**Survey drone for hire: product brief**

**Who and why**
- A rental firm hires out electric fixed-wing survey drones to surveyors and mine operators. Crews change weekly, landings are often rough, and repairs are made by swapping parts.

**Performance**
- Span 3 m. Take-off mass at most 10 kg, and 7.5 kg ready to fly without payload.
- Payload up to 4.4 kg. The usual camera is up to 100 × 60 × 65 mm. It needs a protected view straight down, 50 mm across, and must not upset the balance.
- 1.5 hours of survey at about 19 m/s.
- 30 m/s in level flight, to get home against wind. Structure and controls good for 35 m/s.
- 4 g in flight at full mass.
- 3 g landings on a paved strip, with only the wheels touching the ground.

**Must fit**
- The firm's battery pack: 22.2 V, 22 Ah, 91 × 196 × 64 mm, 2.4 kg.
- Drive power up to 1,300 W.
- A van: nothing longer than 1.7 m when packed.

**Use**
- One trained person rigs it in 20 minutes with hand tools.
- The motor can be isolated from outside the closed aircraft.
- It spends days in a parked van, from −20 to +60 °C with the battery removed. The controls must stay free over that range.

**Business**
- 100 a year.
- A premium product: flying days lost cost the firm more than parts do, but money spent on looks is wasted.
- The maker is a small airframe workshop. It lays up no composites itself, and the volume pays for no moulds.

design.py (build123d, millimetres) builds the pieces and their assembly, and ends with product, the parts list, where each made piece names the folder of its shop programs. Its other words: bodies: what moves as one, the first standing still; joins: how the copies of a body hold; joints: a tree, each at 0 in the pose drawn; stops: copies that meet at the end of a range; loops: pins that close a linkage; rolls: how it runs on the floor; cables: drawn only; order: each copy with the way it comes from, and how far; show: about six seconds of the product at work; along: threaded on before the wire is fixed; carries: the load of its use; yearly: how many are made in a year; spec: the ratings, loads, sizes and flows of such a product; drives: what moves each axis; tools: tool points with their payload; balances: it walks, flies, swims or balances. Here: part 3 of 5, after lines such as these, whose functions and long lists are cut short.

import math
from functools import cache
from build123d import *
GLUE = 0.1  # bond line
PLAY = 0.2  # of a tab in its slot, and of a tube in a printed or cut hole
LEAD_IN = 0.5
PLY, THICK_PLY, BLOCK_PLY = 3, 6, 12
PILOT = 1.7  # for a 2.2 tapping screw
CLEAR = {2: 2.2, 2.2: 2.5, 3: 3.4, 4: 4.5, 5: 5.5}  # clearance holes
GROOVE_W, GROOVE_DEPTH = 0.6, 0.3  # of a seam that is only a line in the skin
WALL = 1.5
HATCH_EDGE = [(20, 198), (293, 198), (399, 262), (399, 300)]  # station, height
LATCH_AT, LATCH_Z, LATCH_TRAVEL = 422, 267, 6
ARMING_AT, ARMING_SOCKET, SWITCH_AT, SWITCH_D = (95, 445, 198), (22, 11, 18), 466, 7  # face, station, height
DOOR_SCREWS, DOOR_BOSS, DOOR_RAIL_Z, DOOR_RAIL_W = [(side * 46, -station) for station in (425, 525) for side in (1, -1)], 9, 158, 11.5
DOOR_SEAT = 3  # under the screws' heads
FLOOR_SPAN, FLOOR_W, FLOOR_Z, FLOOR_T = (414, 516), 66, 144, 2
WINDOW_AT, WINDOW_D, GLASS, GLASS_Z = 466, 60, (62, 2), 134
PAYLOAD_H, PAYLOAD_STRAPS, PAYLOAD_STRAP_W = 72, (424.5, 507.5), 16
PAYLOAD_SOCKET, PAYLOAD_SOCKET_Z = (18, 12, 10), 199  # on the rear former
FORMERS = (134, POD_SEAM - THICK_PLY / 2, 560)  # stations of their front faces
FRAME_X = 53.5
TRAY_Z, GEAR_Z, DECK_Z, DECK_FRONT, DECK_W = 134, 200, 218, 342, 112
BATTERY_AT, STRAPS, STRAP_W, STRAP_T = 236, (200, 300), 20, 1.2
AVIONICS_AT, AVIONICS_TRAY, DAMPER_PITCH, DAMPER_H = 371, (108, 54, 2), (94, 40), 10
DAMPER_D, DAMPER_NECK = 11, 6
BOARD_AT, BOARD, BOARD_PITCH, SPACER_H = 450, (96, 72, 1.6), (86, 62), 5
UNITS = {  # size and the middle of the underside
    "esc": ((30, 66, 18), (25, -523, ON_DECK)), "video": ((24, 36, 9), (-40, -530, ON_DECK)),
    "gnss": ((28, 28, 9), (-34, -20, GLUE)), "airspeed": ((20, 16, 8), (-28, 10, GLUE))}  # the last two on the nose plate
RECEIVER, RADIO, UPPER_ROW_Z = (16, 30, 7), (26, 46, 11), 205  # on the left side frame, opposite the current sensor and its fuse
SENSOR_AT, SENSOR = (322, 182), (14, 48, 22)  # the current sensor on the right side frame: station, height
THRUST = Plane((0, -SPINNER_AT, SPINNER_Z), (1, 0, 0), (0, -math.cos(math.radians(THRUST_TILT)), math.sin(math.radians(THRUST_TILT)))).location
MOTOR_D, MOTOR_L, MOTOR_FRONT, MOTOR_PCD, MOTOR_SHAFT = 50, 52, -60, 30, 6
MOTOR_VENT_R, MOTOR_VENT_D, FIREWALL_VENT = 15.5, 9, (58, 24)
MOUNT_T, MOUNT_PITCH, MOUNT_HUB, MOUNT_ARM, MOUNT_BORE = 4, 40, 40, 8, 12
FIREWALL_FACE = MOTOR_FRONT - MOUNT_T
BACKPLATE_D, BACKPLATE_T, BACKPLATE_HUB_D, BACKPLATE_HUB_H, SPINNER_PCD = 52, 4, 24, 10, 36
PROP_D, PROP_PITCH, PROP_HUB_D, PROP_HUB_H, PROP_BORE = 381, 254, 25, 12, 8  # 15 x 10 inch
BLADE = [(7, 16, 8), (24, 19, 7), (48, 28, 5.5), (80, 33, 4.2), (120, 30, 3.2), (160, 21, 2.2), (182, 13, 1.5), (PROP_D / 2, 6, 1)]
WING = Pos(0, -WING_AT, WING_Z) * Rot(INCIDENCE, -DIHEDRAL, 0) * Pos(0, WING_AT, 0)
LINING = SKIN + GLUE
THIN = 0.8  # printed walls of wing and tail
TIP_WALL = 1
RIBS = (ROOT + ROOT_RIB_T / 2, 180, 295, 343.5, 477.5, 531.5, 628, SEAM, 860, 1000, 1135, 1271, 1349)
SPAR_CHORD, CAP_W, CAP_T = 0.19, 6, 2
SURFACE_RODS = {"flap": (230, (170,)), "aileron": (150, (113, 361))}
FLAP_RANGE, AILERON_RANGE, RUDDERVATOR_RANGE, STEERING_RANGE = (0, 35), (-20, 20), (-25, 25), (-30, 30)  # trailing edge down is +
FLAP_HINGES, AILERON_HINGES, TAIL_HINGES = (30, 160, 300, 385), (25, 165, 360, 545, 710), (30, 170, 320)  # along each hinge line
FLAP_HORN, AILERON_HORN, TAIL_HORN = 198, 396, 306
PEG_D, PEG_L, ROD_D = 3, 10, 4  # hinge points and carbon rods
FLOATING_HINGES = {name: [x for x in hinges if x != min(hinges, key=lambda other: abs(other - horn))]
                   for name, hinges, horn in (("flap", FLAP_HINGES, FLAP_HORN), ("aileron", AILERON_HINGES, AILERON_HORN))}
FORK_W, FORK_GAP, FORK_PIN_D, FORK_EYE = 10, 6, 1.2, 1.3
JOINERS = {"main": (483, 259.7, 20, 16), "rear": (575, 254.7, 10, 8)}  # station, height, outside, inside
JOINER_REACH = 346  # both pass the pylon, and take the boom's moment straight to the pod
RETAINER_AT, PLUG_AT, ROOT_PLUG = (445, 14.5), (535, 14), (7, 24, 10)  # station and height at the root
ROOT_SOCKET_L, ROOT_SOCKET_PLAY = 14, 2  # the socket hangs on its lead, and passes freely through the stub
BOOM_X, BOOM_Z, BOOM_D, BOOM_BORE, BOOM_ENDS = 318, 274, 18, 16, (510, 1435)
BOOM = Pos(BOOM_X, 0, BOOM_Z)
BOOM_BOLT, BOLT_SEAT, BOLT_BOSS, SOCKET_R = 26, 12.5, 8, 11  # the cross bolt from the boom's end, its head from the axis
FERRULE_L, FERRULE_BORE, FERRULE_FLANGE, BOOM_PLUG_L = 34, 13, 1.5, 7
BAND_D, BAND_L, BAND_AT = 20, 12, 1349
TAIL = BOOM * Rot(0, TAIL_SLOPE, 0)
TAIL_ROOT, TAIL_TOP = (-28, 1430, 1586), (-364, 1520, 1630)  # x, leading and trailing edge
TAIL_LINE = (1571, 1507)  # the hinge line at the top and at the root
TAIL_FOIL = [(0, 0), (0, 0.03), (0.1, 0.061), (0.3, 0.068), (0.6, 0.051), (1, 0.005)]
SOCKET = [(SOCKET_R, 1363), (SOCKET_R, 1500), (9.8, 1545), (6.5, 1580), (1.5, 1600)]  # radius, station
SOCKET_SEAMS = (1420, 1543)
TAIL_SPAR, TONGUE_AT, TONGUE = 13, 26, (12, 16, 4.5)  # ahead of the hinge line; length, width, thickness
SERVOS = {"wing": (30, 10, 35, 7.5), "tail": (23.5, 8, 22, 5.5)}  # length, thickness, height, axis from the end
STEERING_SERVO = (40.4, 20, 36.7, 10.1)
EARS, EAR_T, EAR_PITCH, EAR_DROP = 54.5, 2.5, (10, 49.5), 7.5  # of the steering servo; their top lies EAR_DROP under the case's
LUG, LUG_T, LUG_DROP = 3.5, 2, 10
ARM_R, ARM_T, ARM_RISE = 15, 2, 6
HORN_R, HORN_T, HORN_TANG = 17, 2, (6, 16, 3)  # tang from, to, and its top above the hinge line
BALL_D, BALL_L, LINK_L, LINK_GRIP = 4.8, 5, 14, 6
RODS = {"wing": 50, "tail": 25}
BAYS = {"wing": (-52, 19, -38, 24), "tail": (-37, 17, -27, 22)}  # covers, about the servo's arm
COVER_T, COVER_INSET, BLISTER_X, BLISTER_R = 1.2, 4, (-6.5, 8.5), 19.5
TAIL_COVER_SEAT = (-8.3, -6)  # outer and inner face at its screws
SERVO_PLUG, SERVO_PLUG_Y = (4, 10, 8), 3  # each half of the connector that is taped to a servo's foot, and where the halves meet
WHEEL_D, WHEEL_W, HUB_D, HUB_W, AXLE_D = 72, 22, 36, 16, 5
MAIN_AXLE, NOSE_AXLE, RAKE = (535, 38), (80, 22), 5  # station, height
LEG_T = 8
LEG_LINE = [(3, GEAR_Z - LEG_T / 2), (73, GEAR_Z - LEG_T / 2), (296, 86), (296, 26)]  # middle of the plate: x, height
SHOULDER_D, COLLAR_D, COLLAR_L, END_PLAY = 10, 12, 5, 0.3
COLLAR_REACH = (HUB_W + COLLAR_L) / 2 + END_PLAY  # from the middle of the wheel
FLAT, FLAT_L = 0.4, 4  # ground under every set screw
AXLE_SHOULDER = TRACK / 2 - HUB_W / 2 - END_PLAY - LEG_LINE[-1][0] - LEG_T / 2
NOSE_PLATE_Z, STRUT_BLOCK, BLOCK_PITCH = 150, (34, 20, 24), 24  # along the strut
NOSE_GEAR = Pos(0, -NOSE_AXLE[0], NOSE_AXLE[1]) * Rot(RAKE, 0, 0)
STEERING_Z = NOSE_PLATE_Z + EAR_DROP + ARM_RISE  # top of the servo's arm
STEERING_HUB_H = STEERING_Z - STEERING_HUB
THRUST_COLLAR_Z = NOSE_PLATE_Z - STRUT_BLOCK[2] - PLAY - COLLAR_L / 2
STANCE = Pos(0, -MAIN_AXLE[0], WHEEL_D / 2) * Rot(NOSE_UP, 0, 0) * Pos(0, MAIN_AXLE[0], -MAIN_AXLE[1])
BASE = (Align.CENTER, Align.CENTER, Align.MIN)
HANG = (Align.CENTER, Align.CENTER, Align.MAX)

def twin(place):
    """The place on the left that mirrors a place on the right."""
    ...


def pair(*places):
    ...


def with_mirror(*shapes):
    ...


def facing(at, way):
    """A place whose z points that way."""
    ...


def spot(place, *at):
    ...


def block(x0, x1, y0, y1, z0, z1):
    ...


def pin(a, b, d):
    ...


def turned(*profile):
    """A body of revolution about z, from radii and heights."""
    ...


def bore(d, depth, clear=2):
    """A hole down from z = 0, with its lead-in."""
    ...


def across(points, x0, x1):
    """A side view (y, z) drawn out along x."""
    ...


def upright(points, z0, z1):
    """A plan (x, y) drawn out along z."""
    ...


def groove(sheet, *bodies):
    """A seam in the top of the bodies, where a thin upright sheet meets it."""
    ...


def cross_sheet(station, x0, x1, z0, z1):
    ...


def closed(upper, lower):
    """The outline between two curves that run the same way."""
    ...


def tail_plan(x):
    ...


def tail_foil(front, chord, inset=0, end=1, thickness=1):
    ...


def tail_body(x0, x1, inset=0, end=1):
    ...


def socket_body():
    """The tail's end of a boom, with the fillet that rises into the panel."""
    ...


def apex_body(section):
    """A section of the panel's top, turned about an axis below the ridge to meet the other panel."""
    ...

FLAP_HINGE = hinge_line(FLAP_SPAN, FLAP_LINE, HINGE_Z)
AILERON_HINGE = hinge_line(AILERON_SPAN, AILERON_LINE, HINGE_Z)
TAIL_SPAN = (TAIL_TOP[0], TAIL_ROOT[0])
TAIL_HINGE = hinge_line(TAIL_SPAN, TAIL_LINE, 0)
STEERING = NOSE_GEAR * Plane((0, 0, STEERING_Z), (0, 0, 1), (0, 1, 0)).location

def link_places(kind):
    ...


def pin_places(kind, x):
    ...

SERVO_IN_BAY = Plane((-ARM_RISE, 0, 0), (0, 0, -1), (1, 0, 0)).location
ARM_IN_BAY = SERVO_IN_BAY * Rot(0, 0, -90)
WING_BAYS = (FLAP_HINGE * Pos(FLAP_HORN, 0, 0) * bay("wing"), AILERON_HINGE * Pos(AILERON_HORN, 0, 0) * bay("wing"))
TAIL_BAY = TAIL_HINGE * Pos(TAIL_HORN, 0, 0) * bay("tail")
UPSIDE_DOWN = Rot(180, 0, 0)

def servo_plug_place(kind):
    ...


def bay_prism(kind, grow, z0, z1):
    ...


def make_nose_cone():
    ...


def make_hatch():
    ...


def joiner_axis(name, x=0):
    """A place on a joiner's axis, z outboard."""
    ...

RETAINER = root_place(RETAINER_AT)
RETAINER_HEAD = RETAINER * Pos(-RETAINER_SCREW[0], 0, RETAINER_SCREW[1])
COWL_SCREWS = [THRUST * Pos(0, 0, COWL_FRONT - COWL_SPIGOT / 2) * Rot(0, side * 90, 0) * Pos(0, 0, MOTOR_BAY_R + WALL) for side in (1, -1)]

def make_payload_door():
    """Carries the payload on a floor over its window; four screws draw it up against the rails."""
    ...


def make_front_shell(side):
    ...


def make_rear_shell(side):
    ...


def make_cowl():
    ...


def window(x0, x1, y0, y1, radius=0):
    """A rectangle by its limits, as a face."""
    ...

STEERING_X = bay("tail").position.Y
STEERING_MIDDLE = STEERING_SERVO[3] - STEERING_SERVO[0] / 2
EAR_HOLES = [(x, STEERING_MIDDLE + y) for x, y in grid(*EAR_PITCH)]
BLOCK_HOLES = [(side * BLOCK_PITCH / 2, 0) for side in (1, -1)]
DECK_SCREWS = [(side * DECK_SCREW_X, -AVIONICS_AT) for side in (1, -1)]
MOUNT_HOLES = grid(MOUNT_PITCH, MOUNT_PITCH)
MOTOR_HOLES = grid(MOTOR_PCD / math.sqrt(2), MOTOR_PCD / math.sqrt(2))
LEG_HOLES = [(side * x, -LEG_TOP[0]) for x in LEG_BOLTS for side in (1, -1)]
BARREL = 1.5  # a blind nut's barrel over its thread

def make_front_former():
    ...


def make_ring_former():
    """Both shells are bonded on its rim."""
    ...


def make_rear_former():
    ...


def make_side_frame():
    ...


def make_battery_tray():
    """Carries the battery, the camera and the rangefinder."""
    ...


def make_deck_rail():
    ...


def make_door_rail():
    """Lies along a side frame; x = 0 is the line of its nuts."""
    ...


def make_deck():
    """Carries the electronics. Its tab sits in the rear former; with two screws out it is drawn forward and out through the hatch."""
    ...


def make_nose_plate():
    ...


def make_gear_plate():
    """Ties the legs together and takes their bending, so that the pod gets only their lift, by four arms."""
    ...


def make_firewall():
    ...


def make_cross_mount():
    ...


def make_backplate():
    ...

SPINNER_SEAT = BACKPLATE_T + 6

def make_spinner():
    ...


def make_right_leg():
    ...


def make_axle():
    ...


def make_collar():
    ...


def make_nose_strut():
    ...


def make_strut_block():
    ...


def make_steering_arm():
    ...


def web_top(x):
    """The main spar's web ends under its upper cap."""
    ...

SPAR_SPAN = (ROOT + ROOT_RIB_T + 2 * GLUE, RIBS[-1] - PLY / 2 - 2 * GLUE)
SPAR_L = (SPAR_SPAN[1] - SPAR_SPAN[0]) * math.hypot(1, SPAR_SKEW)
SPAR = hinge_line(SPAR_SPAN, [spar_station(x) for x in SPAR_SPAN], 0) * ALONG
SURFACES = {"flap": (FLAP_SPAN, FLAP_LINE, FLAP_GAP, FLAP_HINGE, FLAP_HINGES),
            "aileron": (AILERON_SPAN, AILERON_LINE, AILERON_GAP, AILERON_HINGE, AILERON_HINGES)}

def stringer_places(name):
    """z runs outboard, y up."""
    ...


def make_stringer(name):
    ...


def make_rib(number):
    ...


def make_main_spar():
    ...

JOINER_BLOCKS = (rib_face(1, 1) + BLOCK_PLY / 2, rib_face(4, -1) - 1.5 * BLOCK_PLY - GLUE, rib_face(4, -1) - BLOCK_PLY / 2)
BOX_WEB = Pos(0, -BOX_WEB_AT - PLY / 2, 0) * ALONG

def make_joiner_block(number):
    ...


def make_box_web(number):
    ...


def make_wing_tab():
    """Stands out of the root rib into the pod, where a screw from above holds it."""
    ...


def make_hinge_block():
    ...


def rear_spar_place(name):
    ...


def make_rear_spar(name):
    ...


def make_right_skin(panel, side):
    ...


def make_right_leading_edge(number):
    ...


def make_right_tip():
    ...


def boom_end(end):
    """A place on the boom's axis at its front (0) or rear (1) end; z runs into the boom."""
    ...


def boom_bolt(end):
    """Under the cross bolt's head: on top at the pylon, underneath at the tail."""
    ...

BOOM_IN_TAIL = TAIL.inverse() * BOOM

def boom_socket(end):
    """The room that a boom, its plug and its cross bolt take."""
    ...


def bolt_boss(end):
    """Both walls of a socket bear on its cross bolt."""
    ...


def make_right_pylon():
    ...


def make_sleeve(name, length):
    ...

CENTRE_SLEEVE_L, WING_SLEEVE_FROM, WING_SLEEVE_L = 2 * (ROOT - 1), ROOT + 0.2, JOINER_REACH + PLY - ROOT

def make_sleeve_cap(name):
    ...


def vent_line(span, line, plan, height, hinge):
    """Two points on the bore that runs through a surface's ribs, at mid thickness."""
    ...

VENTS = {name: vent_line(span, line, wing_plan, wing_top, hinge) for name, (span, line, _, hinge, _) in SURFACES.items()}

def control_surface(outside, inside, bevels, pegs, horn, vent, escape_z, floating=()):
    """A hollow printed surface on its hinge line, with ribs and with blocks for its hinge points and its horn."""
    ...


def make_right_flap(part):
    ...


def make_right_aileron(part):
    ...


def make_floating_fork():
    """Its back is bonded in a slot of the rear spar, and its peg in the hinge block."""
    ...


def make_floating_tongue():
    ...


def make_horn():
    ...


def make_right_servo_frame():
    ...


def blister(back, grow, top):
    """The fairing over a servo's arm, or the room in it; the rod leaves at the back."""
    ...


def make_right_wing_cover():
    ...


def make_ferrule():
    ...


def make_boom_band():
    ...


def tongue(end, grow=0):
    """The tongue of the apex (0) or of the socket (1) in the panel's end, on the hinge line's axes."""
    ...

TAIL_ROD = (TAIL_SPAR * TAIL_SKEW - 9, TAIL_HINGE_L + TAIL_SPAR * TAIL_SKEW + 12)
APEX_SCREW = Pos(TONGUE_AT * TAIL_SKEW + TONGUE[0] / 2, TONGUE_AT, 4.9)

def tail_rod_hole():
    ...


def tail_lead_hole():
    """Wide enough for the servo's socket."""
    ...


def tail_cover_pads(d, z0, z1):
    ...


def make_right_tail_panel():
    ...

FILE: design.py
@cache
def make_right_ruddervator():
    span = (TAIL_SPAN[0] + 1, TAIL_SPAN[1] - 1)
    back = TAIL_HINGE.inverse()
    plain = control_surface(back * tail_body(*span), back * tail_body(span[0] + WALL, span[1] - WALL, THIN, 0.94),
                            (-RUDDERVATOR_RANGE[0], RUDDERVATOR_RANGE[1]),
                            TAIL_HINGES, TAIL_HORN, vent_line(TAIL_SPAN, TAIL_LINE, tail_plan, lambda x, s: 0, TAIL_HINGE), 0)
    with BuildPart() as surface:
        add(plain)
        # The horn's glue goes in here
        add(pin((TAIL_HORN - HORN_T / 2, -sum(HORN_TANG[:2]) / 2, 0), (TAIL_HORN - HORN_T / 2, -sum(HORN_TANG[:2]) / 2, 20), 3), mode=Mode.SUBTRACT)
    return surface.part


@cache
def make_right_tail_cover():
    back, (outer, inner) = TAIL_BAY.inverse(), TAIL_COVER_SEAT
    core = back * tail_body(*TAIL_SPAN, 1, 0.85)
    with BuildPart() as cover:
        add(back * tail_body(*TAIL_SPAN))
        add(bay_prism("tail", 0, -20, -3), mode=Mode.INTERSECT)
        add(blister(BAYS["tail"][2] + COVER_INSET, 1, -4))
        add(core, mode=Mode.SUBTRACT)
        add(tail_cover_pads(5.2, outer, inner))
        add([blister(BAYS["tail"][2] - 1, 0, -3), *tail_cover_pads(CLEAR[2.2], -20, 0)], mode=Mode.SUBTRACT)
    return cover.part


@cache
def make_right_tail_socket():
    front = BOOM_ENDS[1] + BOOM_PLUG_L + 2
    hollow = Rot(90, 0, 0) * turned((0, front - 3), (4.5, front - 3), (4.5, front), (SOCKET_R - WALL, front),
                                    (SOCKET_R - WALL, SOCKET[1][1]), *[(r - WALL, s) for r, s in SOCKET[2:4]], (0, SOCKET[3][1]))
    pocket = lambda s0, s1: across([(-s0, -3), (-s1, -3), (-s1, 3), (-s0, 3)], TAIL_ROOT[0] + WALL, -2)
    with BuildPart() as socket:
        add(socket_body())
        add([groove(cross_sheet(station, x0, 7, 2, 20), socket_body()) for station, x0 in zip(SOCKET_SEAMS, (-9, TAIL_ROOT[0] + 1))], mode=Mode.SUBTRACT)
        add(TAIL_HINGE * tongue(1))
        add(BOOM_IN_TAIL * bolt_boss(1))
        add([hollow, pocket(front + 1, 1470), pocket(1500, 1545)], mode=Mode.SUBTRACT)
        add([BOOM_IN_TAIL * room for room in boom_socket(1)], mode=Mode.SUBTRACT)
        add([TAIL_HINGE * tail_rod_hole(), TAIL_HINGE * tail_lead_hole()], mode=Mode.SUBTRACT)
    return socket.part


def make_apex():
    sides = lambda shape: with_mirror(TAIL * TAIL_HINGE * shape)
    plan, line = tail_plan(TAIL_TOP[0]), -TAIL_LINE[0]
    with BuildSketch() as section:  # hollow ahead of the tongues and behind the spars
        add(Face(tail_foil(*plan, TIP_WALL, 0.9)))
        add(window(line + TAIL_SPAR - ROD_D - 2, line + TONGUE_AT + TONGUE[1] / 2 + WALL, -20, 20), mode=Mode.SUBTRACT)
    with BuildPart() as apex:
        add(apex_body(Face(tail_foil(*plan)).cut(*section.faces()).face()))
        add(groove(block(-GROOVE_W / 2, GROOVE_W / 2, 12 - sum(plan), -plan[0] - 2, spot(TAIL, TAIL_TOP[0], 0, 0).Z, 600), apex_body(Face(tail_foil(*plan)))),
            mode=Mode.SUBTRACT)
        add(sides(tongue(0)))
        add([*sides(tail_rod_hole()), *sides(APEX_SCREW * pin((0, 0, -9), (0, 0, 0), PILOT))], mode=Mode.SUBTRACT)
    return apex.part


# ================================================================ Left-hand pieces

def make_left_leg():
    return mirror(make_right_leg(), Plane.YZ)

def make_left_skin(panel, side):
    return mirror(make_right_skin(panel, side), Plane.YZ)


def make_left_leading_edge(number):
    return mirror(make_right_leading_edge(number), Plane.YZ)


def make_left_tip():
    return mirror(make_right_tip(), Plane.YZ)


def make_left_pylon():
    return mirror(make_right_pylon(), Plane.YZ)


def make_left_flap(part):
    return mirror(make_right_flap(part), Plane.YZ)


def make_left_aileron(part):
    return mirror(make_right_aileron(part), Plane.YZ)


def make_left_servo_frame():
    return mirror(make_right_servo_frame(), Plane.YZ)


def make_left_wing_cover():
    return mirror(make_right_wing_cover(), Plane.YZ)


def make_left_tail_panel():
    return mirror(make_right_tail_panel(), Plane.YZ)


def make_left_ruddervator():
    return mirror(make_right_ruddervator(), Plane.YZ)


def make_left_tail_cover():
    return mirror(make_right_tail_cover(), Plane.YZ)


def make_left_tail_socket():
    return mirror(make_right_tail_socket(), Plane.YZ)


# ================================================================ Bought: fasteners

CAP_HEADS, BUTTON_HEADS = {2: 3.8, 3: 5.5}, {3: (5.7, 1.65), 4: (7.6, 2.2), 5: (9.5, 2.75)}
KEYS = {2: 1.5, 3: 2.5}  # of cap screws
NUTS = {2: (4, 1.6)}  # across flats, height
LOCK_NUTS = {2: (4, 1.6, 2.2), 3: (5.5, 2.4, 4), 5: (8, 4.7, 6.2), 8: (13, 6.8, 9.2)}
BLIND_NUTS = {3: (10, 5)}  # flange, length of the barrel
PITCHES = {2: 0.4, 3: 0.5, 4: 0.7, 5: 0.8, 8: 1.25}
WASHER, WIDE_WASHER = (8.4, 16, 1.6), (3.2, 9, 0.8)  # ISO 7089 M8, ISO 7093 M3
SET_SCREW_L = 4


def hexagon(flats, z0, z1):
    return upright([(flats / math.sqrt(3) * math.cos(a), flats / math.sqrt(3) * math.sin(a)) for a in map(math.radians, range(30, 390, 60))], z0, z1)


def make_cap_screw(d, length):
    with BuildPart() as screw:
        Cylinder(CAP_HEADS[d] / 2, d, align=BASE)
        Cylinder(d / 2, length, align=HANG)
        add(hexagon(KEYS[d], d / 2, d), mode=Mode.SUBTRACT)
    return screw.part


def make_button_screw(d, length):
    head, height = BUTTON_HEADS[d]
    with BuildPart() as screw:
        add(turned((0, 0), (head / 2, 0), (head / 2, 0.25 * height), (0.4 * head, 0.7 * height), (0.27 * head, height), (0, height)))
        Cylinder(d / 2, length, align=HANG)
        add(hexagon(0.6 * d, 0.3 * height, height), mode=Mode.SUBTRACT)
    return screw.part


def make_dowel_pin(d, length):
    with BuildPart() as dowel:
        Cylinder(d / 2, length, align=BASE)
        chamfer(dowel.edges().filter_by(GeomType.CIRCLE), d / 10)
    return dowel.part


def make_motor_screw():
    with BuildPart() as screw:
        add(turned((0, -10), (2, -10), (2, -2.48), (4.48, 0), (0, 0)))
        add(hexagon(2.5, -1.5, 0), mode=Mode.SUBTRACT)
    return screw.part


def make_tapping_screw(length):
    with BuildPart() as screw:
        add(turned((0, -length), (0.2, -length), (1.1, 1.76 - length), (1.1, 0), (2.1, 0), (2.1, 1.06), (1.4, 1.83), (0, 1.83)))
        with Locations((0, 0, 1.83)), PolarLocations(0, 2, angular_range=180):
            Box(2, 0.5, 1, align=HANG, mode=Mode.SUBTRACT)
    return screw.part


def make_set_screw():
    with BuildPart() as screw:
        add(turned((0, -SET_SCREW_L), (1.15, -SET_SCREW_L), (1.5, 0.36 - SET_SCREW_L), (1.5, 0), (0, 0)))
        add(hexagon(1.5, -1.2, 0), mode=Mode.SUBTRACT)
    return screw.part


def make_nut(d):
    with BuildPart() as nut:
        add(hexagon(NUTS[d][0], 0, NUTS[d][1]))
        Hole(d / 2)
    return nut.part


def make_lock_nut(d):
    flats, height, overall = LOCK_NUTS[d]
    with BuildPart() as nut:
        add(hexagon(flats, 0, height))
        Cylinder(0.47 * flats, overall, align=BASE)
        Hole(d / 2)
    return nut.part


def make_blind_nut(d):
    flange, length = BLIND_NUTS[d]
    with BuildPart() as nut:
        Cylinder(flange / 2, 1, align=BASE)
        Cylinder((d + BARREL - GLUE) / 2, length, align=HANG)
        Hole(d / 2)
    return nut.part


def make_tube(inside, outside, length):
    """Washers, spacers, rods and tubes; they stand on z = 0."""
    with BuildPart() as tube:
        Cylinder(outside / 2, length, align=BASE)
        if inside:
            Hole(inside / 2)
    return tube.part


def make_pushrod(kind):
    with BuildPart() as rod:
        Cylinder(1, RODS[kind], align=HANG)
    return rod.part


# ================================================================ Bought: carbon

BOOM_L = BOOM_ENDS[1] - BOOM_ENDS[0] - 2 * FERRULE_FLANGE
CAP_L = math.floor(SPAR_L)
CAP_SLOPE = math.degrees(math.atan2(web_top(SPAR_SPAN[1]) - web_top(SPAR_SPAN[0]), SPAR_L))


def make_boom():
    with BuildPart() as boom:
        add(make_tube(BOOM_BORE, BOOM_D, BOOM_L))
        with Locations(*[(0, 0, z) for z in (BOOM_BOLT - FERRULE_FLANGE, BOOM_L + FERRULE_FLANGE - BOOM_BOLT)]):
            Cylinder(CLEAR[3] / 2, 2 * BOOM_D, rotation=(90, 0, 0), mode=Mode.SUBTRACT)
    return boom.part


def make_joiner(name):
    outside, inside = JOINERS[name][2:]
    with BuildPart() as joiner:
        add(make_tube(inside, outside - GLUE, 2 * JOINER_REACH))  # ground to slide in its sleeves
        chamfer(joiner.edges().filter_by(GeomType.CIRCLE).sort_by(SortBy.RADIUS)[-2:], LEAD_IN)
    return joiner.part


def make_surface_rod(name):
    return make_tube(0, ROD_D, SURFACE_RODS[name][0])


def make_spar_cap():
    with BuildPart() as cap:
        Box(CAP_W, CAP_L, CAP_T, align=(Align.CENTER, Align.MIN, Align.MIN))
    return cap.part


# ================================================================ Bought: motor, propeller and wheels

MOTOR_BASE, STATOR_D, STATOR_SPAN, BEARING = 6.5, 41, (12, 40), (MOTOR_SHAFT, 15, 5)
BEARING_AT = (1, STATOR_SPAN[1] - BEARING[2])
PROP_STUD = 35


def make_motor_base():
    with BuildPart() as base:
        Cylinder(MOTOR_D / 2, MOTOR_BASE, align=BASE)
        Cylinder(9, STATOR_SPAN[1], align=BASE)
        Hole(BEARING[1] / 2 - 1.5)
        with Locations(*[(0, 0, z) for z in BEARING_AT]):
            Cylinder(BEARING[1] / 2, BEARING[2], align=BASE, mode=Mode.SUBTRACT)
        with PolarLocations(MOTOR_PCD / 2, 4, 45):
            Hole(4 / 2)
        with PolarLocations(MOTOR_VENT_R, 4):
            Hole(MOTOR_VENT_D / 2)
    return base.part


def make_motor_stator():
    with BuildPart() as stator:
        with BuildSketch(Plane.XY.offset(STATOR_SPAN[0])):
            Circle(STATOR_D / 2)
            Circle(9, mode=Mode.SUBTRACT)
            with PolarLocations(STATOR_D / 2, 12):
                Rectangle(17, 1.5, mode=Mode.SUBTRACT)
        extrude(amount=STATOR_SPAN[1] - STATOR_SPAN[0])
    return stator.part


def make_motor_bearing():
    return make_tube(BEARING[0] + 0.04, *BEARING[1:])


def make_motor_bell():
    r, rim, face = MOTOR_D / 2, MOTOR_BASE + 1, -MOTOR_FRONT
    with BuildPart() as bell:
        add(turned((0, 0.5), (MOTOR_SHAFT / 2, 0.5), (MOTOR_SHAFT / 2, STATOR_SPAN[1] + PLAY),
                   (4.5, STATOR_SPAN[1] + PLAY), (4.5, MOTOR_L - 5), (r - 1.5, MOTOR_L - 7), (r - 1.5, rim), (r, rim),
                   (r, MOTOR_L - 5), (r - 4, MOTOR_L), (10, MOTOR_L), (10, face),
                   (PROP_BORE / 2, face), (PROP_BORE / 2, face + PROP_STUD), (0, face + PROP_STUD)))
        with BuildSketch(Plane.XY.offset(STATOR_SPAN[0])):  # magnets
            with PolarLocations(STATOR_D / 2 + 0.4, 14):
                Rectangle(2.8, 7.5, align=(Align.MIN, Align.CENTER))
        extrude(amount=STATOR_SPAN[1] - STATOR_SPAN[0])
        with Locations((0, 0, MOTOR_L)), PolarLocations(MOTOR_VENT_R, 6):
            Cylinder(MOTOR_VENT_D / 2, 8, align=HANG, mode=Mode.SUBTRACT)
    return bell.part


def blade_section(radius, chord, thickness):
    twist = min(math.degrees(math.atan2(PROP_PITCH, 2 * math.pi * radius)), 12 + 0.7 * radius)
    sides = [Edge.make_bezier(*[(radius, (0.45 - u) * chord, side * h * thickness * 10) for u, h in TAIL_FOIL]).rotate(Axis.X, -twist)
             for side in (1, -1)]
    return closed(*sides)


def make_propeller():
    blade = Solid.make_loft([blade_section(*row) for row in BLADE])
    with BuildPart() as propeller:
        Cylinder(PROP_HUB_D / 2, PROP_HUB_H, rotation=(0, 0, 90))
        add([blade, blade.rotate(Axis.Z, 180)])
        Cylinder((PROP_BORE + GLUE) / 2, 2 * PROP_HUB_H, mode=Mode.SUBTRACT)
    return propeller.part


def make_tyre():
    with BuildPart() as tyre:
        with BuildSketch(Plane.XZ):
            with Locations(((WHEEL_D + HUB_D) / 4, 0)):
                Rectangle((WHEEL_D - HUB_D) / 2, WHEEL_W)
            fillet(vertices().group_by(Axis.X)[-1], WHEEL_W / 2 - 1)
            fillet(vertices().group_by(Axis.X)[0], (WHEEL_W - HUB_W) / 2)
        revolve(axis=Axis.Z)
    return tyre.part


def make_wheel_hub():
    half = [((AXLE_D + GLUE) / 2, HUB_W / 2), (6, HUB_W / 2), (8, HUB_W / 2 - 3),
            (HUB_D / 2 - 4, HUB_W / 2 - 3), (HUB_D / 2 - 2, HUB_W / 2), (HUB_D / 2, HUB_W / 2)]
    with BuildPart() as hub:
        add(turned(*half, *[(r, -z) for r, z in half[::-1]]))
    return hub.part


# ================================================================ Bought: servos and linkages

SPLINE_D = 5


def make_servo_case(kind):
    length, thick, height, axis = SERVOS[kind]
    with BuildPart() as case:
        with BuildSketch(Plane.XY):
            with Locations((0, axis - length / 2)):
                RectangleRounded(thick, length, 1)
        extrude(amount=-height)
        with BuildSketch(Plane.YZ):
            with Locations((axis - length / 2, -LUG_DROP)):
                SlotCenterToCenter(length + 2 * LUG, 2 * LUG - 1)
                with GridLocations(length + 2 * LUG, 0, 2, 1):
                    Circle(CLEAR[2.2] / 2, mode=Mode.SUBTRACT)
        extrude(amount=LUG_T / 2, both=True)
        Cylinder(SPLINE_D / 2 + 0.03, 5, align=HANG, mode=Mode.SUBTRACT)
    return case.part


def make_steering_servo_case():
    length, width, height, _ = STEERING_SERVO
    with BuildPart() as case:
        with BuildSketch():
            with Locations((0, STEERING_MIDDLE)):
                RectangleRounded(width, length, 1.5)
        extrude(amount=-height)
        with BuildSketch(Plane.XY.offset(-EAR_DROP)):
            with Locations((0, STEERING_MIDDLE)):
                RectangleRounded(width - 1, EARS, 1.5)
            with Locations(*EAR_HOLES):
                Circle(2.2, mode=Mode.SUBTRACT)
        extrude(amount=-EAR_T)
        Cylinder(SPLINE_D / 2 + 0.03, 5, align=HANG, mode=Mode.SUBTRACT)
    return case.part


def make_servo_arm():
    with BuildPart() as arm:
        with BuildSketch(Plane.XY.offset(ARM_RISE)):
            with Locations((0, ARM_R / 2)):
                SlotCenterToCenter(ARM_R, 5.5, rotation=90)
            with Locations((0, ARM_R)):
                Circle(CLEAR[2] / 2, mode=Mode.SUBTRACT)
        extrude(amount=-ARM_T)
        add(turned((0, -4.9), (SPLINE_D / 2, -4.9), (SPLINE_D / 2, PLAY), (3.6, PLAY),
                   (3.6, ARM_RISE), (2, ARM_RISE), (2, ARM_RISE + 1), (0, ARM_RISE + 1)))
    return arm.part


def make_link_ball():
    with BuildPart() as ball:
        Sphere(BALL_D / 2, rotation=(0, 90, 0))
        Cylinder(1.6, BALL_L, rotation=(0, 90, 0))
        Cylinder(1.05, 2 * BALL_L, rotation=(0, 90, 0), mode=Mode.SUBTRACT)
    return ball.part


def make_ball_link():
    with BuildPart() as link:
        Cylinder(3.6, 2.8, rotation=(0, 90, 0))
        add(turned((0, 2), (1.2, 2), (2.1, 6), (2.1, LINK_L), (1, LINK_L), (1, LINK_L - LINK_GRIP - 1), (0, LINK_L - LINK_GRIP - 1)))
        Sphere(BALL_D / 2 + 0.03, rotation=(0, 90, 0), mode=Mode.SUBTRACT)
    return link.part


def make_hinge_fork():
    with BuildPart() as fork:
        Cylinder(1.1, 2, rotation=(0, 90, 0))
        add(block(-1, 1, 0, 2, -0.8, 0.8))
        add(block(-0.45, 0.45, -2, 1.3, -2, 2), mode=Mode.SUBTRACT)
        add([pin((0, 1.6, 0), (0, PEG_L, 0), PEG_D), pin((-1, 0, 0), (1, 0, 0), 0.8)])
    return fork.part


def make_hinge_tongue():
    with BuildPart() as leaf:
        Cylinder(1.1, 0.8, rotation=(0, 90, 0))
        add([block(-0.4, 0.4, -2, 0, -0.8, 0.8), pin((0, -1.6, 0), (0, -PEG_L, 0), PEG_D)])
        add(pin((-1, 0, 0), (1, 0, 0), 0.86), mode=Mode.SUBTRACT)
    return leaf.part


# ================================================================ Bought: latch, plugs and equipment

LATCH = (12, 28, 8)  # its body, with the knob at the origin
PLUG_NOSE, PLUG_GRIP = 4, 0.02  # the power plugs sit tight by this much a side
BOOM_NOSE_D, BOOM_NOSE_PLAY = 7, 0.4  # three concentric contacts, sprung, so that a boom mates at any angle of roll
CAMERA, RANGER, POWER_PLUG = (19, 19, 19), (18.5, 35, 12), (10, 21, 20)
PITOT_SPAN = (1, 45)


def make_latch_body():
    with BuildPart() as body:
        with Locations((0, -2, 0)):
            Box(*LATCH)
        add(pin((0, -14, 0), (0, 14, 0), 3.1), mode=Mode.SUBTRACT)
        with BuildSketch():
            with Locations((0, -LATCH_TRAVEL / 2)):
                SlotCenterToCenter(LATCH_TRAVEL, 2.6, rotation=90)
        extrude(amount=LATCH[2], mode=Mode.SUBTRACT)
    return body.part


def make_latch_bolt():
    tip = LATCH_AT - HATCH_EDGE[2][0] + 3
    with BuildPart() as bolt:
        add(Rot(-90, 0, 0) * turned((0, -6), (1.5, -6), (1.5, tip - LEAD_IN), (1, tip), (0, tip)))
        add(turned((0, 0), (1.25, 0), (1.25, 10), (1.8, 11), (1.8, 13), (0, 13)))
    return bolt.part


def keyed(width, height, z0, z1, grow=0):
    """A plug's nose, narrower on one side so that it goes in one way only."""
    x, y = width / 2 + grow, height / 2 + grow
    return upright([(-x, y), (-x + height / 4, -y), (x - height / 4, -y), (x, y)], z0, z1)


def make_root_plug():
    length, width, height = ROOT_PLUG
    with BuildPart() as plug:
        Box(width, height, length, align=HANG)
        add(keyed(width - 4, height - 4, 0, PLUG_NOSE))
        chamfer(plug.edges().group_by(Axis.Z)[-1], LEAD_IN)
    return plug.part


def make_root_socket():
    _, width, height = ROOT_PLUG
    with BuildPart() as socket:
        Box(width, height, ROOT_SOCKET_L, align=BASE)
        add(keyed(width - 4, height - 4, 0, PLUG_NOSE + GLUE, -PLUG_GRIP), mode=Mode.SUBTRACT)
    return socket.part


def make_boom_plug():
    with BuildPart() as plug:
        Cylinder((FERRULE_BORE - GLUE) / 2, BOOM_PLUG_L, align=BASE)
        Cylinder(BOOM_NOSE_D / 2, PLUG_NOSE, align=HANG)
        chamfer(plug.edges().group_by(Axis.Z)[0], 2 * LEAD_IN)
    return plug.part


def make_boom_socket():
    with BuildPart() as socket:
        Cylinder((FERRULE_BORE - GLUE) / 2, BOOM_PLUG_L, align=HANG)
        add(bore(BOOM_NOSE_D + 2 * BOOM_NOSE_PLAY, PLUG_NOSE + PLAY), mode=Mode.SUBTRACT)
    return socket.part


def make_servo_plug():
    thick, length, width = SERVO_PLUG
    with BuildPart() as plug:
        Box(thick, length, width, align=(Align.CENTER, Align.MAX, Align.CENTER))
        Box(thick - 1.4, length / 2, width - 1.4, align=(Align.CENTER, Align.MIN, Align.CENTER))
    return plug.part


def make_servo_socket():
    thick, length, width = SERVO_PLUG
    with BuildPart() as socket:
        Box(thick, length, width, align=(Align.CENTER, Align.MIN, Align.CENTER))
        Box(thick - 1.4, length / 2, width - 1.4, align=(Align.CENTER, Align.MIN, Align.CENTER), mode=Mode.SUBTRACT)
    return socket.part


def make_arming_socket():
    width, height, depth = ARMING_SOCKET
    with BuildPart() as socket:
        Box(width, height, depth, align=HANG)
        add(keyed(width - 3, height - 3, -10, 0, -PLUG_GRIP), mode=Mode.SUBTRACT)
    return socket.part


def make_arming_plug():
    width, height, _ = ARMING_SOCKET
    with BuildPart() as plug:
        with BuildSketch():
            RectangleRounded(width, height, 3)
        extrude(amount=10)
        add(keyed(width - 3, height - 3, -10, 0))
    return plug.part


def make_safety_switch():
    with BuildPart() as switch:
        add(turned((0, -12), (SWITCH_D / 2, -12), (SWITCH_D / 2, 0), (4.5, 0), (4.5, 1.5), (2.5, 1.5), (2.5, 3), (0, 3)))
    return switch.part


def make_case(size, radius=2):
    """A boxed unit that stands on z = 0."""
    with BuildPart() as case:
        with BuildSketch():
            RectangleRounded(*size[:2], radius)
        extrude(amount=size[2])
        chamfer(case.edges().group_by(Axis.Z)[-1], radius / 2)
    return case.part


def make_motor_controller():
    width, length, height = UNITS["esc"][0]
    with BuildPart() as controller:
        add(make_case((width, length, height)))
        with Locations((0, 0, height)), GridLocations(5, 0, 5, 1):  # cooling fins
            Box(3, length, 4, align=HANG, mode=Mode.SUBTRACT)
    return controller.part


def make_camera():
    with BuildPart() as camera:
        add(make_case(CAMERA))
        Cylinder(7, 12, align=HANG)
    return camera.part


def make_rangefinder():
    with BuildPart() as ranger:
        add(make_case(RANGER))
        with GridLocations(0, 15, 1, 2):
            Cylinder(6, 9, align=HANG)
    return ranger.part


def make_current_sensor():
    with BuildPart() as sensor:
        Box(*SENSOR)
        add(Rot(-90, 0, 0) * Rot(0, 0, 90) * keyed(18, 8, SENSOR[1] / 2 - 9, SENSOR[1] / 2, -PLUG_GRIP), mode=Mode.SUBTRACT)
    return sensor.part


def make_battery_plug():
    with BuildPart() as plug:
        Box(*POWER_PLUG, align=(Align.CENTER, Align.MIN, Align.CENTER))
        add(Rot(-90, 0, 0) * Rot(0, 0, 90) * keyed(18, 8, -9, 0))
    return plug.part


def make_strap(width, height, floor, band):
    """Round a load and the floor that it stands on."""
    with BuildPart() as strap:
        with BuildSketch(Plane.XZ):
            for grow, mode in ((STRAP_T, Mode.ADD), (0, Mode.SUBTRACT)):
                add(window(-width / 2 - grow, width / 2 + grow, -floor - grow, height + grow, 0.1 + grow), mode=mode)
        extrude(amount=band / 2, both=True)
    return strap.part


def make_damper():
    """A hollow ball; its lips are pulled through the deck and the tray."""
    neck, lip, top = DAMPER_NECK / 2, DAMPER_NECK / 2 + 0.8, DAMPER_H + AVIONICS_TRAY[2]
    with BuildPart() as damper:
        with BuildSketch(Plane.XZ):
            with BuildLine():
                Polyline((lip, 0), (neck, 0), (neck, -PLY), (lip, -PLY), (neck - 0.5, -PLY - 1.5), (neck - 1.2, -PLY - 1.5), (neck - 1.2, 1))
                ThreePointArc((neck - 1.2, 1), (DAMPER_D / 2 - 1, DAMPER_H / 2), (neck - 1.2, DAMPER_H - 1))
                Polyline((neck - 1.2, DAMPER_H - 1), (neck - 1.2, top + 1.5), (neck - 0.5, top + 1.5), (lip, top), (neck, top), (neck, DAMPER_H), (lip, DAMPER_H))
                ThreePointArc((lip, DAMPER_H), (DAMPER_D / 2, DAMPER_H / 2), (lip, 0))
            make_face()
        revolve(axis=Axis.Z)
    return damper.part


def make_payload_socket():
    width, depth, height = PAYLOAD_SOCKET
    with BuildPart() as socket:
        Box(width, height, depth, align=BASE)
        add(keyed(width - 4, height - 4, depth - 7, depth), mode=Mode.SUBTRACT)
    return socket.part

# ================================================================ Where the copies stand
# Odd numbers are on the right, even ones on the left. Linkages count flaps, ailerons, ruddervators, then the steering.

HERE = Pos()
HINGES = {"flap": WING * FLAP_HINGE, "aileron": WING * AILERON_HINGE, "ruddervator": TAIL * TAIL_HINGE}
LINKS = {"flap": ("wing", HINGES["flap"] * Pos(FLAP_HORN, 0, 0)), "aileron": ("wing", HINGES["aileron"] * Pos(AILERON_HORN, 0, 0)),
         "ruddervator": ("tail", HINGES["ruddervator"] * Pos(TAIL_HORN, 0, 0))}
PEGS = {"flap": FLAP_HINGES, "aileron": AILERON_HINGES, "ruddervator": TAIL_HINGES}
PEG_PLACES = [(name, HINGES[name] * Pos(x, 0, 0)) for name in PEGS for x in PEGS[name]]
FLOATS = [x in FLOATING_HINGES.get(name, ()) for name in PEGS for x in PEGS[name]]
POINT_PLACES, FLOAT_PLACES = (pair(*(place for (_, place), floats in zip(PEG_PLACES, FLOATS) if floats == kind)) for kind in (False, True))
WING_SERVOS, TAIL_SERVO = [WING * place for place in WING_BAYS], TAIL * TAIL_BAY
SERVO_PLUGS = pair(*(place * servo_plug_place("wing") for place in WING_SERVOS), TAIL_SERVO * servo_plug_place("tail"))
STEERING_CASE = NOSE_GEAR * Pos(STEERING_X, 0, NOSE_PLATE_Z + EAR_DROP)
NOSE_DECK = NOSE_GEAR * Pos(0, 0, NOSE_PLATE_Z + THICK_PLY)
OUTBOARD = Rot(0, 90, 0)
AXLE = Pos(LEG_LINE[-1][0] + LEG_T / 2, -MAIN_AXLE[0], MAIN_AXLE[1]) * OUTBOARD
WHEELS = [*pair(AXLE * Pos(0, 0, AXLE_SHOULDER + END_PLAY + HUB_W / 2)), NOSE_GEAR * OUTBOARD]
COLLARS = [*(wheel * Pos(0, 0, COLLAR_REACH) for wheel in WHEELS), WHEELS[2] * Pos(0, 0, -COLLAR_REACH),
           NOSE_GEAR * Pos(0, 0, THRUST_COLLAR_Z)]
SET_SCREWS = [hub * Pos(0, AXLE_D / 2 - FLAT + SET_SCREW_L, 0) * Rot(-90, 0, 0)
              for hub in (*COLLARS, NOSE_GEAR * Pos(0, 0, STEERING_Z - STEERING_HUB_H / 2))]
MOTOR = THRUST * Pos(0, 0, MOTOR_FRONT)
PROP_FACE = BACKPLATE_HUB_H + PROP_HUB_H
DECK_TOP, TRAY_TOP = DECK_Z + PLY, TRAY_Z + PLY
AVIONICS_Z, BOARD_Z = DECK_TOP + DAMPER_H, DECK_TOP + SPACER_H
CURRENT_SENSOR = Pos(FRAME_X + PLY / 2 + GLUE + SENSOR[0] / 2, -SENSOR_AT[0], SENSOR_AT[1])
RECEIVER_PLACE = Pos(-FRAME_X - PLY / 2 - GLUE, -SENSOR_AT[0], SENSOR_AT[1]) * Rot(0, -90, 0)
RADIO_PLACE = Pos(0, 0, UPPER_ROW_Z - SENSOR_AT[1]) * RECEIVER_PLACE
AERIAL_PLACES = {"telemetry": Pos(-FRAME_X - 7.5, GLUE - FORMERS[1], 179) * Rot(-90, 0, 90), "control": NOSE_DECK * Pos(8, 18, GLUE),
                 "video": Pos(0, GLUE - FORMERS[2], 154) * Rot(-90, 0, 0)}
DOOR_RAIL = Pos(DOOR_SCREWS[0][0], (DOOR_SCREWS[0][1] + DOOR_SCREWS[-1][1]) / 2, DOOR_RAIL_Z)
PAYLOAD_OUTLET = Pos(0, GLUE - FORMERS[2], PAYLOAD_SOCKET_Z) * Rot(-90, 0, 0)
LATCH_PLACE = Pos(0, -LATCH_AT, LATCH_Z)
BORES = {name: [HINGES[name] * facing(start, end - start) * Pos(0, 0, z) for z in SURFACE_RODS[name][1]] for name, (start, end) in VENTS.items()}
BOOM_BOLTS = pair(*(BOOM * boom_bolt(end) for end in (0, 1)))
BOOM_FACES = pair(*(BOOM * boom_end(end) for end in (0, 1)))


def placed(piece, *places):
    return [STANCE * place * piece for place in places]


def on_links(local):
    """One place on each of the seven linkages."""
    return [*pair(*(place * local(kind) for kind, place in LINKS.values())), STEERING * local("tail")]


def at_holes(place, holes, z, turn=HERE):
    return [place * Pos(x, y, z) * turn for x, y in holes]


def in_bays(bays, holes, z):
    """Screws that go up into the bays: the first hole of every bay, then the next."""
    return pair(*(place * Pos(x, y, z) * UPSIDE_DOWN for x, y in holes for place in bays))


ROD_PLACES = on_links(lambda kind: link_places(kind)[0] * Pos(0, 0, LINK_L - LINK_GRIP + RODS[kind]))
LINK_PLACES = [place for end in (0, 1) for place in on_links(lambda kind: link_places(kind)[end])]
PIN_HEADS = [place for end in (0, 1) for place in on_links(lambda kind: pin_places(kind, BALL_L)[end])]
PIN_NUTS = [head * Pos(0, 0, -BALL_L - HORN_T) * UPSIDE_DOWN for head in PIN_HEADS]
EAR_PLACE = NOSE_GEAR * Pos(STEERING_X, 0, 0)

if __name__ == "__main__":
    assembly = Compound(children=[
        STANCE * make_front_shell(1),  # Right front shell-1
        STANCE * make_front_shell(-1),  # Left front shell-1
        STANCE * make_rear_shell(1),  # Right rear shell-1
        STANCE * make_rear_shell(-1),  # Left rear shell-1
        STANCE * make_nose_cone(),  # Nose cone-1
        STANCE * make_hatch(),  # Hatch-1
        STANCE * make_payload_door(),  # Payload door-1
        STANCE * Pos(0, -WINDOW_AT, GLASS_Z) * make_tube(0, *GLASS),  # Window-1
        *placed(make_strap(FLOOR_W, PAYLOAD_H, FLOOR_T, PAYLOAD_STRAP_W), *(Pos(0, -station, FLOOR_Z) for station in PAYLOAD_STRAPS)),  # Payload strap
        *placed(make_cap_screw(3, 10), *at_holes(HERE, DOOR_SCREWS, DOOR_RAIL_Z - DOOR_SEAT, UPSIDE_DOWN)),  # Door screw
        *placed(make_door_rail(), DOOR_RAIL, twin(DOOR_RAIL) * Rot(0, 0, 180)),  # Door rail
        *placed(make_blind_nut(3), *at_holes(HERE, DOOR_SCREWS, DOOR_RAIL_Z + THICK_PLY)),  # Door nut
        STANCE * PAYLOAD_OUTLET * make_payload_socket(),  # Payload socket-1
        STANCE * THRUST * make_cowl(),  # Cowl-1
        *placed(make_tapping_screw(6.5), *COWL_SCREWS),  # Cowl screw
        STANCE * LATCH_PLACE * make_latch_body(),  # Latch body-1
        STANCE * LATCH_PLACE * make_latch_bolt(),  # Latch bolt-1
        STANCE * make_front_former(),  # Front former-1
        STANCE * make_ring_former(),  # Ring former-1
        STANCE * make_rear_former(),  # Rear former-1
        *placed(make_side_frame(), *pair(Pos(FRAME_X, 0, 0))),  # Side frame
        STANCE * make_battery_tray(),  # Battery tray-1
        STANCE * make_deck_rail(),  # Deck rail-1
        *placed(make_blind_nut(3), *at_holes(HERE, DECK_SCREWS, DECK_Z - THICK_PLY, UPSIDE_DOWN)),  # Deck nut
        STANCE * make_deck(),  # Deck-1
        *placed(make_cap_screw(3, 10), *at_holes(HERE, DECK_SCREWS, DECK_TOP)),  # Deck screw
        STANCE * NOSE_GEAR * Pos(0, 0, NOSE_PLATE_Z) * make_nose_plate(),  # Nose plate-1
        STANCE * make_gear_plate(),  # Gear plate-1
        STANCE * THRUST * Pos(0, 0, FIREWALL_FACE) * make_firewall(),  # Firewall-1
        STANCE * joiner_axis("main", -CENTRE_SLEEVE_L / 2) * make_sleeve("main", CENTRE_SLEEVE_L),  # Main centre sleeve-1
        STANCE * joiner_axis("rear", -CENTRE_SLEEVE_L / 2) * make_sleeve("rear", CENTRE_SLEEVE_L),  # Rear centre sleeve-1
        STANCE * joiner_axis("main", -JOINER_REACH) * make_joiner("main"),  # Main joiner-1
        STANCE * joiner_axis("rear", -JOINER_REACH) * make_joiner("rear"),  # Rear joiner-1
        *placed(make_button_screw(4, 16), *pair(RETAINER_HEAD)),  # Wing screw

        *placed(make_blind_nut(3), *at_holes(THRUST, MOUNT_HOLES, FIREWALL_FACE - THICK_PLY, UPSIDE_DOWN)),  # Firewall nut
        STANCE * THRUST * Pos(0, 0, FIREWALL_FACE) * make_cross_mount(),  # Cross mount-1
        *placed(make_cap_screw(3, 10), *at_holes(MOTOR, MOUNT_HOLES, 0)),  # Mount screw
        *placed(make_motor_screw(), *at_holes(MOTOR, MOTOR_HOLES, -MOUNT_T, UPSIDE_DOWN)),  # Motor screw
        STANCE * MOTOR * make_motor_base(),  # Motor base-1
        STANCE * MOTOR * make_motor_stator(),  # Motor stator-1
        *placed(make_motor_bearing(), *(MOTOR * Pos(0, 0, z) for z in BEARING_AT)),  # Motor bearing
        STANCE * MOTOR * make_motor_bell(),  # Motor bell-1
        STANCE * THRUST * make_backplate(),  # Backplate-1
        STANCE * THRUST * Pos(0, 0, PROP_FACE - PROP_HUB_H / 2) * make_propeller(),  # Propeller-1
        STANCE * THRUST * Pos(0, 0, PROP_FACE) * make_tube(*WASHER),  # Propeller washer-1
        STANCE * THRUST * Pos(0, 0, PROP_FACE + WASHER[2]) * make_lock_nut(8),  # Propeller nut-1
        STANCE * THRUST * make_spinner(),  # Spinner-1
        *placed(make_cap_screw(3, 10), *(THRUST * Pos(0, side * SPINNER_PCD / 2, SPINNER_SEAT) for side in (1, -1))),  # Spinner screw

        STANCE * make_right_leg(),  # Right leg-1
        STANCE * make_left_leg(),  # Left leg-1
        *placed(make_button_screw(5, 16), *at_holes(HERE, LEG_HOLES, GEAR_Z - LEG_T, UPSIDE_DOWN)),  # Leg bolt
        *placed(make_axle(), *pair(AXLE)),  # Axle
        *placed(make_lock_nut(5), *pair(AXLE * Pos(0, 0, -LEG_T) * UPSIDE_DOWN)),  # Axle nut
        *placed(make_wheel_hub(), *WHEELS),  # Wheel hub
        *placed(make_tyre(), *WHEELS),  # Tyre
        *placed(make_collar(), *COLLARS),  # Collar
        *placed(make_set_screw(), *SET_SCREWS),  # Set screw
        STANCE * NOSE_GEAR * make_nose_strut(),  # Nose strut-1
        STANCE * NOSE_GEAR * Pos(0, 0, NOSE_PLATE_Z) * make_strut_block(),  # Strut block-1

        *placed(make_tube(*WIDE_WASHER), *at_holes(NOSE_DECK, BLOCK_HOLES, 0)),  # Block washer
        *placed(make_cap_screw(3, 35), *at_holes(NOSE_DECK, BLOCK_HOLES, WIDE_WASHER[2])),  # Block screw
        *placed(make_lock_nut(3), *at_holes(NOSE_GEAR, BLOCK_HOLES, NOSE_PLATE_Z - STRUT_BLOCK[2], UPSIDE_DOWN)),  # Block nut
        STANCE * NOSE_GEAR * Pos(0, 0, STEERING_Z) * make_steering_arm(),  # Steering arm-1
        STANCE * STEERING_CASE * make_steering_servo_case(),  # Steering servo-1
        STANCE * STEERING_CASE * Rot(0, 0, 180) * make_servo_arm(),  # Steering servo arm-1
        *placed(make_cap_screw(3, 14), *at_holes(EAR_PLACE, EAR_HOLES, NOSE_PLATE_Z + THICK_PLY)),  # Ear screw
        *placed(make_lock_nut(3), *at_holes(EAR_PLACE, EAR_HOLES, NOSE_PLATE_Z - EAR_T, UPSIDE_DOWN)),  # Ear nut

        *placed(make_rib(1), *pair(WING * Pos(RIBS[0], 0, 0))),  # Rib 1
        *placed(make_rib(2), *pair(WING * Pos(RIBS[1], 0, 0))),  # Rib 2
        *placed(make_rib(3), *pair(WING * Pos(RIBS[2], 0, 0))),  # Rib 3
        *placed(make_rib(4), *pair(WING * Pos(RIBS[3], 0, 0))),  # Rib 4
        *placed(make_rib(5), *pair(WING * Pos(RIBS[4], 0, 0))),  # Rib 5
        *placed(make_rib(6), *pair(WING * Pos(RIBS[5], 0, 0))),  # Rib 6
        *placed(make_rib(7), *pair(WING * Pos(RIBS[6], 0, 0))),  # Rib 7
        *placed(make_rib(8), *pair(WING * Pos(RIBS[7], 0, 0))),  # Rib 8
        *placed(make_rib(9), *pair(WING * Pos(RIBS[8], 0, 0))),  # Rib 9
        *placed(make_rib(10), *pair(WING * Pos(RIBS[9], 0, 0))),  # Rib 10
        *placed(make_rib(11), *pair(WING * Pos(RIBS[10], 0, 0))),  # Rib 11
        *placed(make_rib(12), *pair(WING * Pos(RIBS[11], 0, 0))),  # Rib 12
        *placed(make_rib(13), *pair(WING * Pos(RIBS[12], 0, 0))),  # Rib 13
        *placed(make_wing_tab(), RETAINER, twin(RETAINER) * Rot(0, 0, 180)),  # Wing tab
        *placed(make_main_spar(), *pair(WING * SPAR)),  # Main spar
        *placed(make_spar_cap(), *pair(WING * SPAR * Pos(0, 0, LINING), WING * SPAR * Pos(0, 0, web_top(SPAR_SPAN[0])) * Rot(CAP_SLOPE, 0, 0))),  # Spar cap
        *placed(make_joiner_block(1), *pair(WING * Pos(JOINER_BLOCKS[0], 0, 0))),  # Joiner block 1
        *placed(make_joiner_block(2), *pair(WING * Pos(JOINER_BLOCKS[1], 0, 0))),  # Joiner block 2
        *placed(make_joiner_block(3), *pair(WING * Pos(JOINER_BLOCKS[2], 0, 0))),  # Joiner block 3
        *placed(make_box_web(1), *pair(WING * BOX_WEB)),  # Box web 1
        *placed(make_box_web(2), *pair(WING * BOX_WEB)),  # Box web 2
        *placed(make_stringer("Upper root"), *pair(*(WING * place for place in stringer_places("Upper root")))),  # Upper root stringer
        *placed(make_stringer("Lower root"), *pair(*(WING * place for place in stringer_places("Lower root")))),  # Lower root stringer
        *placed(make_stringer("Upper outer"), *pair(*(WING * place for place in stringer_places("Upper outer")))),  # Upper outer stringer
        *placed(make_stringer("Lower middle"), *pair(*(WING * place for place in stringer_places("Lower middle")))),  # Lower middle stringer
        *placed(make_stringer("Lower outer"), *pair(*(WING * place for place in stringer_places("Lower outer")))),  # Lower outer stringer
        *placed(make_rear_spar("flap"), *pair(WING * rear_spar_place("flap"))),  # Flap spar
        *placed(make_rear_spar("aileron"), *pair(WING * rear_spar_place("aileron"))),  # Aileron spar
        *placed(make_hinge_block(), *pair(*(place for name, place in PEG_PLACES if name in SURFACES))),  # Hinge block
        *placed(make_sleeve("main", WING_SLEEVE_L), *pair(joiner_axis("main", WING_SLEEVE_FROM))),  # Main wing sleeve
        *placed(make_sleeve("rear", WING_SLEEVE_L), *pair(joiner_axis("rear", WING_SLEEVE_FROM))),  # Rear wing sleeve
        *placed(make_sleeve_cap("main"), *pair(joiner_axis("main", WING_SLEEVE_FROM + WING_SLEEVE_L - PLY))),  # Main sleeve cap
        *placed(make_sleeve_cap("rear"), *pair(joiner_axis("rear", WING_SLEEVE_FROM + WING_SLEEVE_L - PLY))),  # Rear sleeve cap
        STANCE * WING * make_right_skin("inner", "lower"),  # Right inner lower skin-1
        STANCE * WING * make_right_skin("inner", "upper"),  # Right inner upper skin-1
        STANCE * WING * make_right_skin("outer", "lower"),  # Right outer lower skin-1
        STANCE * WING * make_right_skin("outer", "upper"),  # Right outer upper skin-1
        STANCE * twin(WING) * make_left_skin("inner", "lower"),  # Left inner lower skin-1
        STANCE * twin(WING) * make_left_skin("inner", "upper"),  # Left inner upper skin-1
        STANCE * twin(WING) * make_left_skin("outer", "lower"),  # Left outer lower skin-1
        STANCE * twin(WING) * make_left_skin("outer", "upper"),  # Left outer upper skin-1
        STANCE * WING * make_right_leading_edge(1),  # Right leading edge 1-1
        STANCE * WING * make_right_leading_edge(2),  # Right leading edge 2-1
        STANCE * WING * make_right_leading_edge(3),  # Right leading edge 3-1
        STANCE * WING * make_right_leading_edge(4),  # Right leading edge 4-1
        STANCE * twin(WING) * make_left_leading_edge(1),  # Left leading edge 1-1
        STANCE * twin(WING) * make_left_leading_edge(2),  # Left leading edge 2-1
        STANCE * twin(WING) * make_left_leading_edge(3),  # Left leading edge 3-1
        STANCE * twin(WING) * make_left_leading_edge(4),  # Left leading edge 4-1
        STANCE * WING * make_right_tip(),  # Right tip-1
        STANCE * twin(WING) * make_left_tip(),  # Left tip-1
        STANCE * WING * make_right_pylon(),  # Right pylon-1
        STANCE * twin(WING) * make_left_pylon(),  # Left pylon-1
        STANCE * HINGES["flap"] * make_right_flap("inner"),  # Right inner flap-1
        STANCE * twin(HINGES["flap"]) * make_left_flap("inner"),  # Left inner flap-1
        STANCE * HINGES["flap"] * make_right_flap("outer"),  # Right outer flap-1
        STANCE * twin(HINGES["flap"]) * make_left_flap("outer"),  # Left outer flap-1
        *placed(make_surface_rod("flap"), *pair(*BORES["flap"])),  # Flap rod
        STANCE * HINGES["aileron"] * make_right_aileron("inner"),  # Right inner aileron-1
        STANCE * twin(HINGES["aileron"]) * make_left_aileron("inner"),  # Left inner aileron-1
        STANCE * HINGES["aileron"] * make_right_aileron("middle"),  # Right middle aileron-1
        STANCE * twin(HINGES["aileron"]) * make_left_aileron("middle"),  # Left middle aileron-1
        STANCE * HINGES["aileron"] * make_right_aileron("outer"),  # Right outer aileron-1
        STANCE * twin(HINGES["aileron"]) * make_left_aileron("outer"),  # Left outer aileron-1
        *placed(make_surface_rod("aileron"), *pair(*BORES["aileron"])),  # Aileron rod
        *placed(make_right_servo_frame(), *WING_SERVOS),  # Right servo frame
        *placed(make_left_servo_frame(), *map(twin, WING_SERVOS)),  # Left servo frame
        *placed(make_right_wing_cover(), *WING_SERVOS),  # Right wing cover
        *placed(make_left_wing_cover(), *map(twin, WING_SERVOS)),  # Left wing cover

        *placed(make_boom(), *pair(BOOM * boom_end(0) * Pos(0, 0, FERRULE_FLANGE))),  # Boom
        *placed(make_ferrule(), *BOOM_FACES),  # Ferrule
        *placed(make_boom_band(), *pair(BOOM * Pos(0, -BAND_AT, 0) * Rot(90, 0, 0))),  # Boom band
        *placed(make_button_screw(3, 25), *BOOM_BOLTS),  # Boom bolt
        STANCE * TAIL * make_right_tail_socket(),  # Right tail socket-1
        STANCE * twin(TAIL) * make_left_tail_socket(),  # Left tail socket-1
        STANCE * TAIL * make_right_tail_panel(),  # Right tail panel-1
        STANCE * twin(TAIL) * make_left_tail_panel(),  # Left tail panel-1
        STANCE * HINGES["ruddervator"] * make_right_ruddervator(),  # Right ruddervator-1
        STANCE * twin(HINGES["ruddervator"]) * make_left_ruddervator(),  # Left ruddervator-1
        STANCE * TAIL_SERVO * make_right_tail_cover(),  # Right tail cover-1
        STANCE * twin(TAIL_SERVO) * make_left_tail_cover(),  # Left tail cover-1
        *placed(make_tube(0, ROD_D, round(TAIL_ROD[1] - TAIL_ROD[0])), *pair(HINGES["ruddervator"] * Pos(TAIL_ROD[0], TAIL_SPAR, 0) * OUTBOARD)),  # Tail spar
        STANCE * make_apex(),  # Apex-1
        *placed(make_tapping_screw(6.5), *pair(HINGES["ruddervator"] * APEX_SCREW)),  # Apex screw

        *placed(make_hinge_fork(), *POINT_PLACES),  # Hinge fork
        *placed(make_hinge_tongue(), *POINT_PLACES),  # Hinge tongue
        *placed(make_floating_fork(), *FLOAT_PLACES),  # Floating fork
        *placed(make_floating_tongue(), *FLOAT_PLACES),  # Floating tongue
        *placed(make_dowel_pin(FORK_PIN_D, FORK_W), *(place * OUTBOARD * Pos(0, 0, -FORK_W / 2) for place in FLOAT_PLACES)),  # Floating pin
        *placed(make_horn(), *pair(*(place * Pos(-HORN_T / 2, 0, 0) for _, place in LINKS.values()))),  # Horn
        *placed(make_servo_case("wing"), *pair(*(place * SERVO_IN_BAY for place in WING_SERVOS))),  # Wing servo
        *placed(make_servo_arm(), *pair(*(place * ARM_IN_BAY for place in WING_SERVOS))),  # Wing servo arm
        *placed(make_servo_case("tail"), *pair(TAIL_SERVO * SERVO_IN_BAY)),  # Tail servo
        *placed(make_servo_arm(), *pair(TAIL_SERVO * ARM_IN_BAY)),  # Tail servo arm
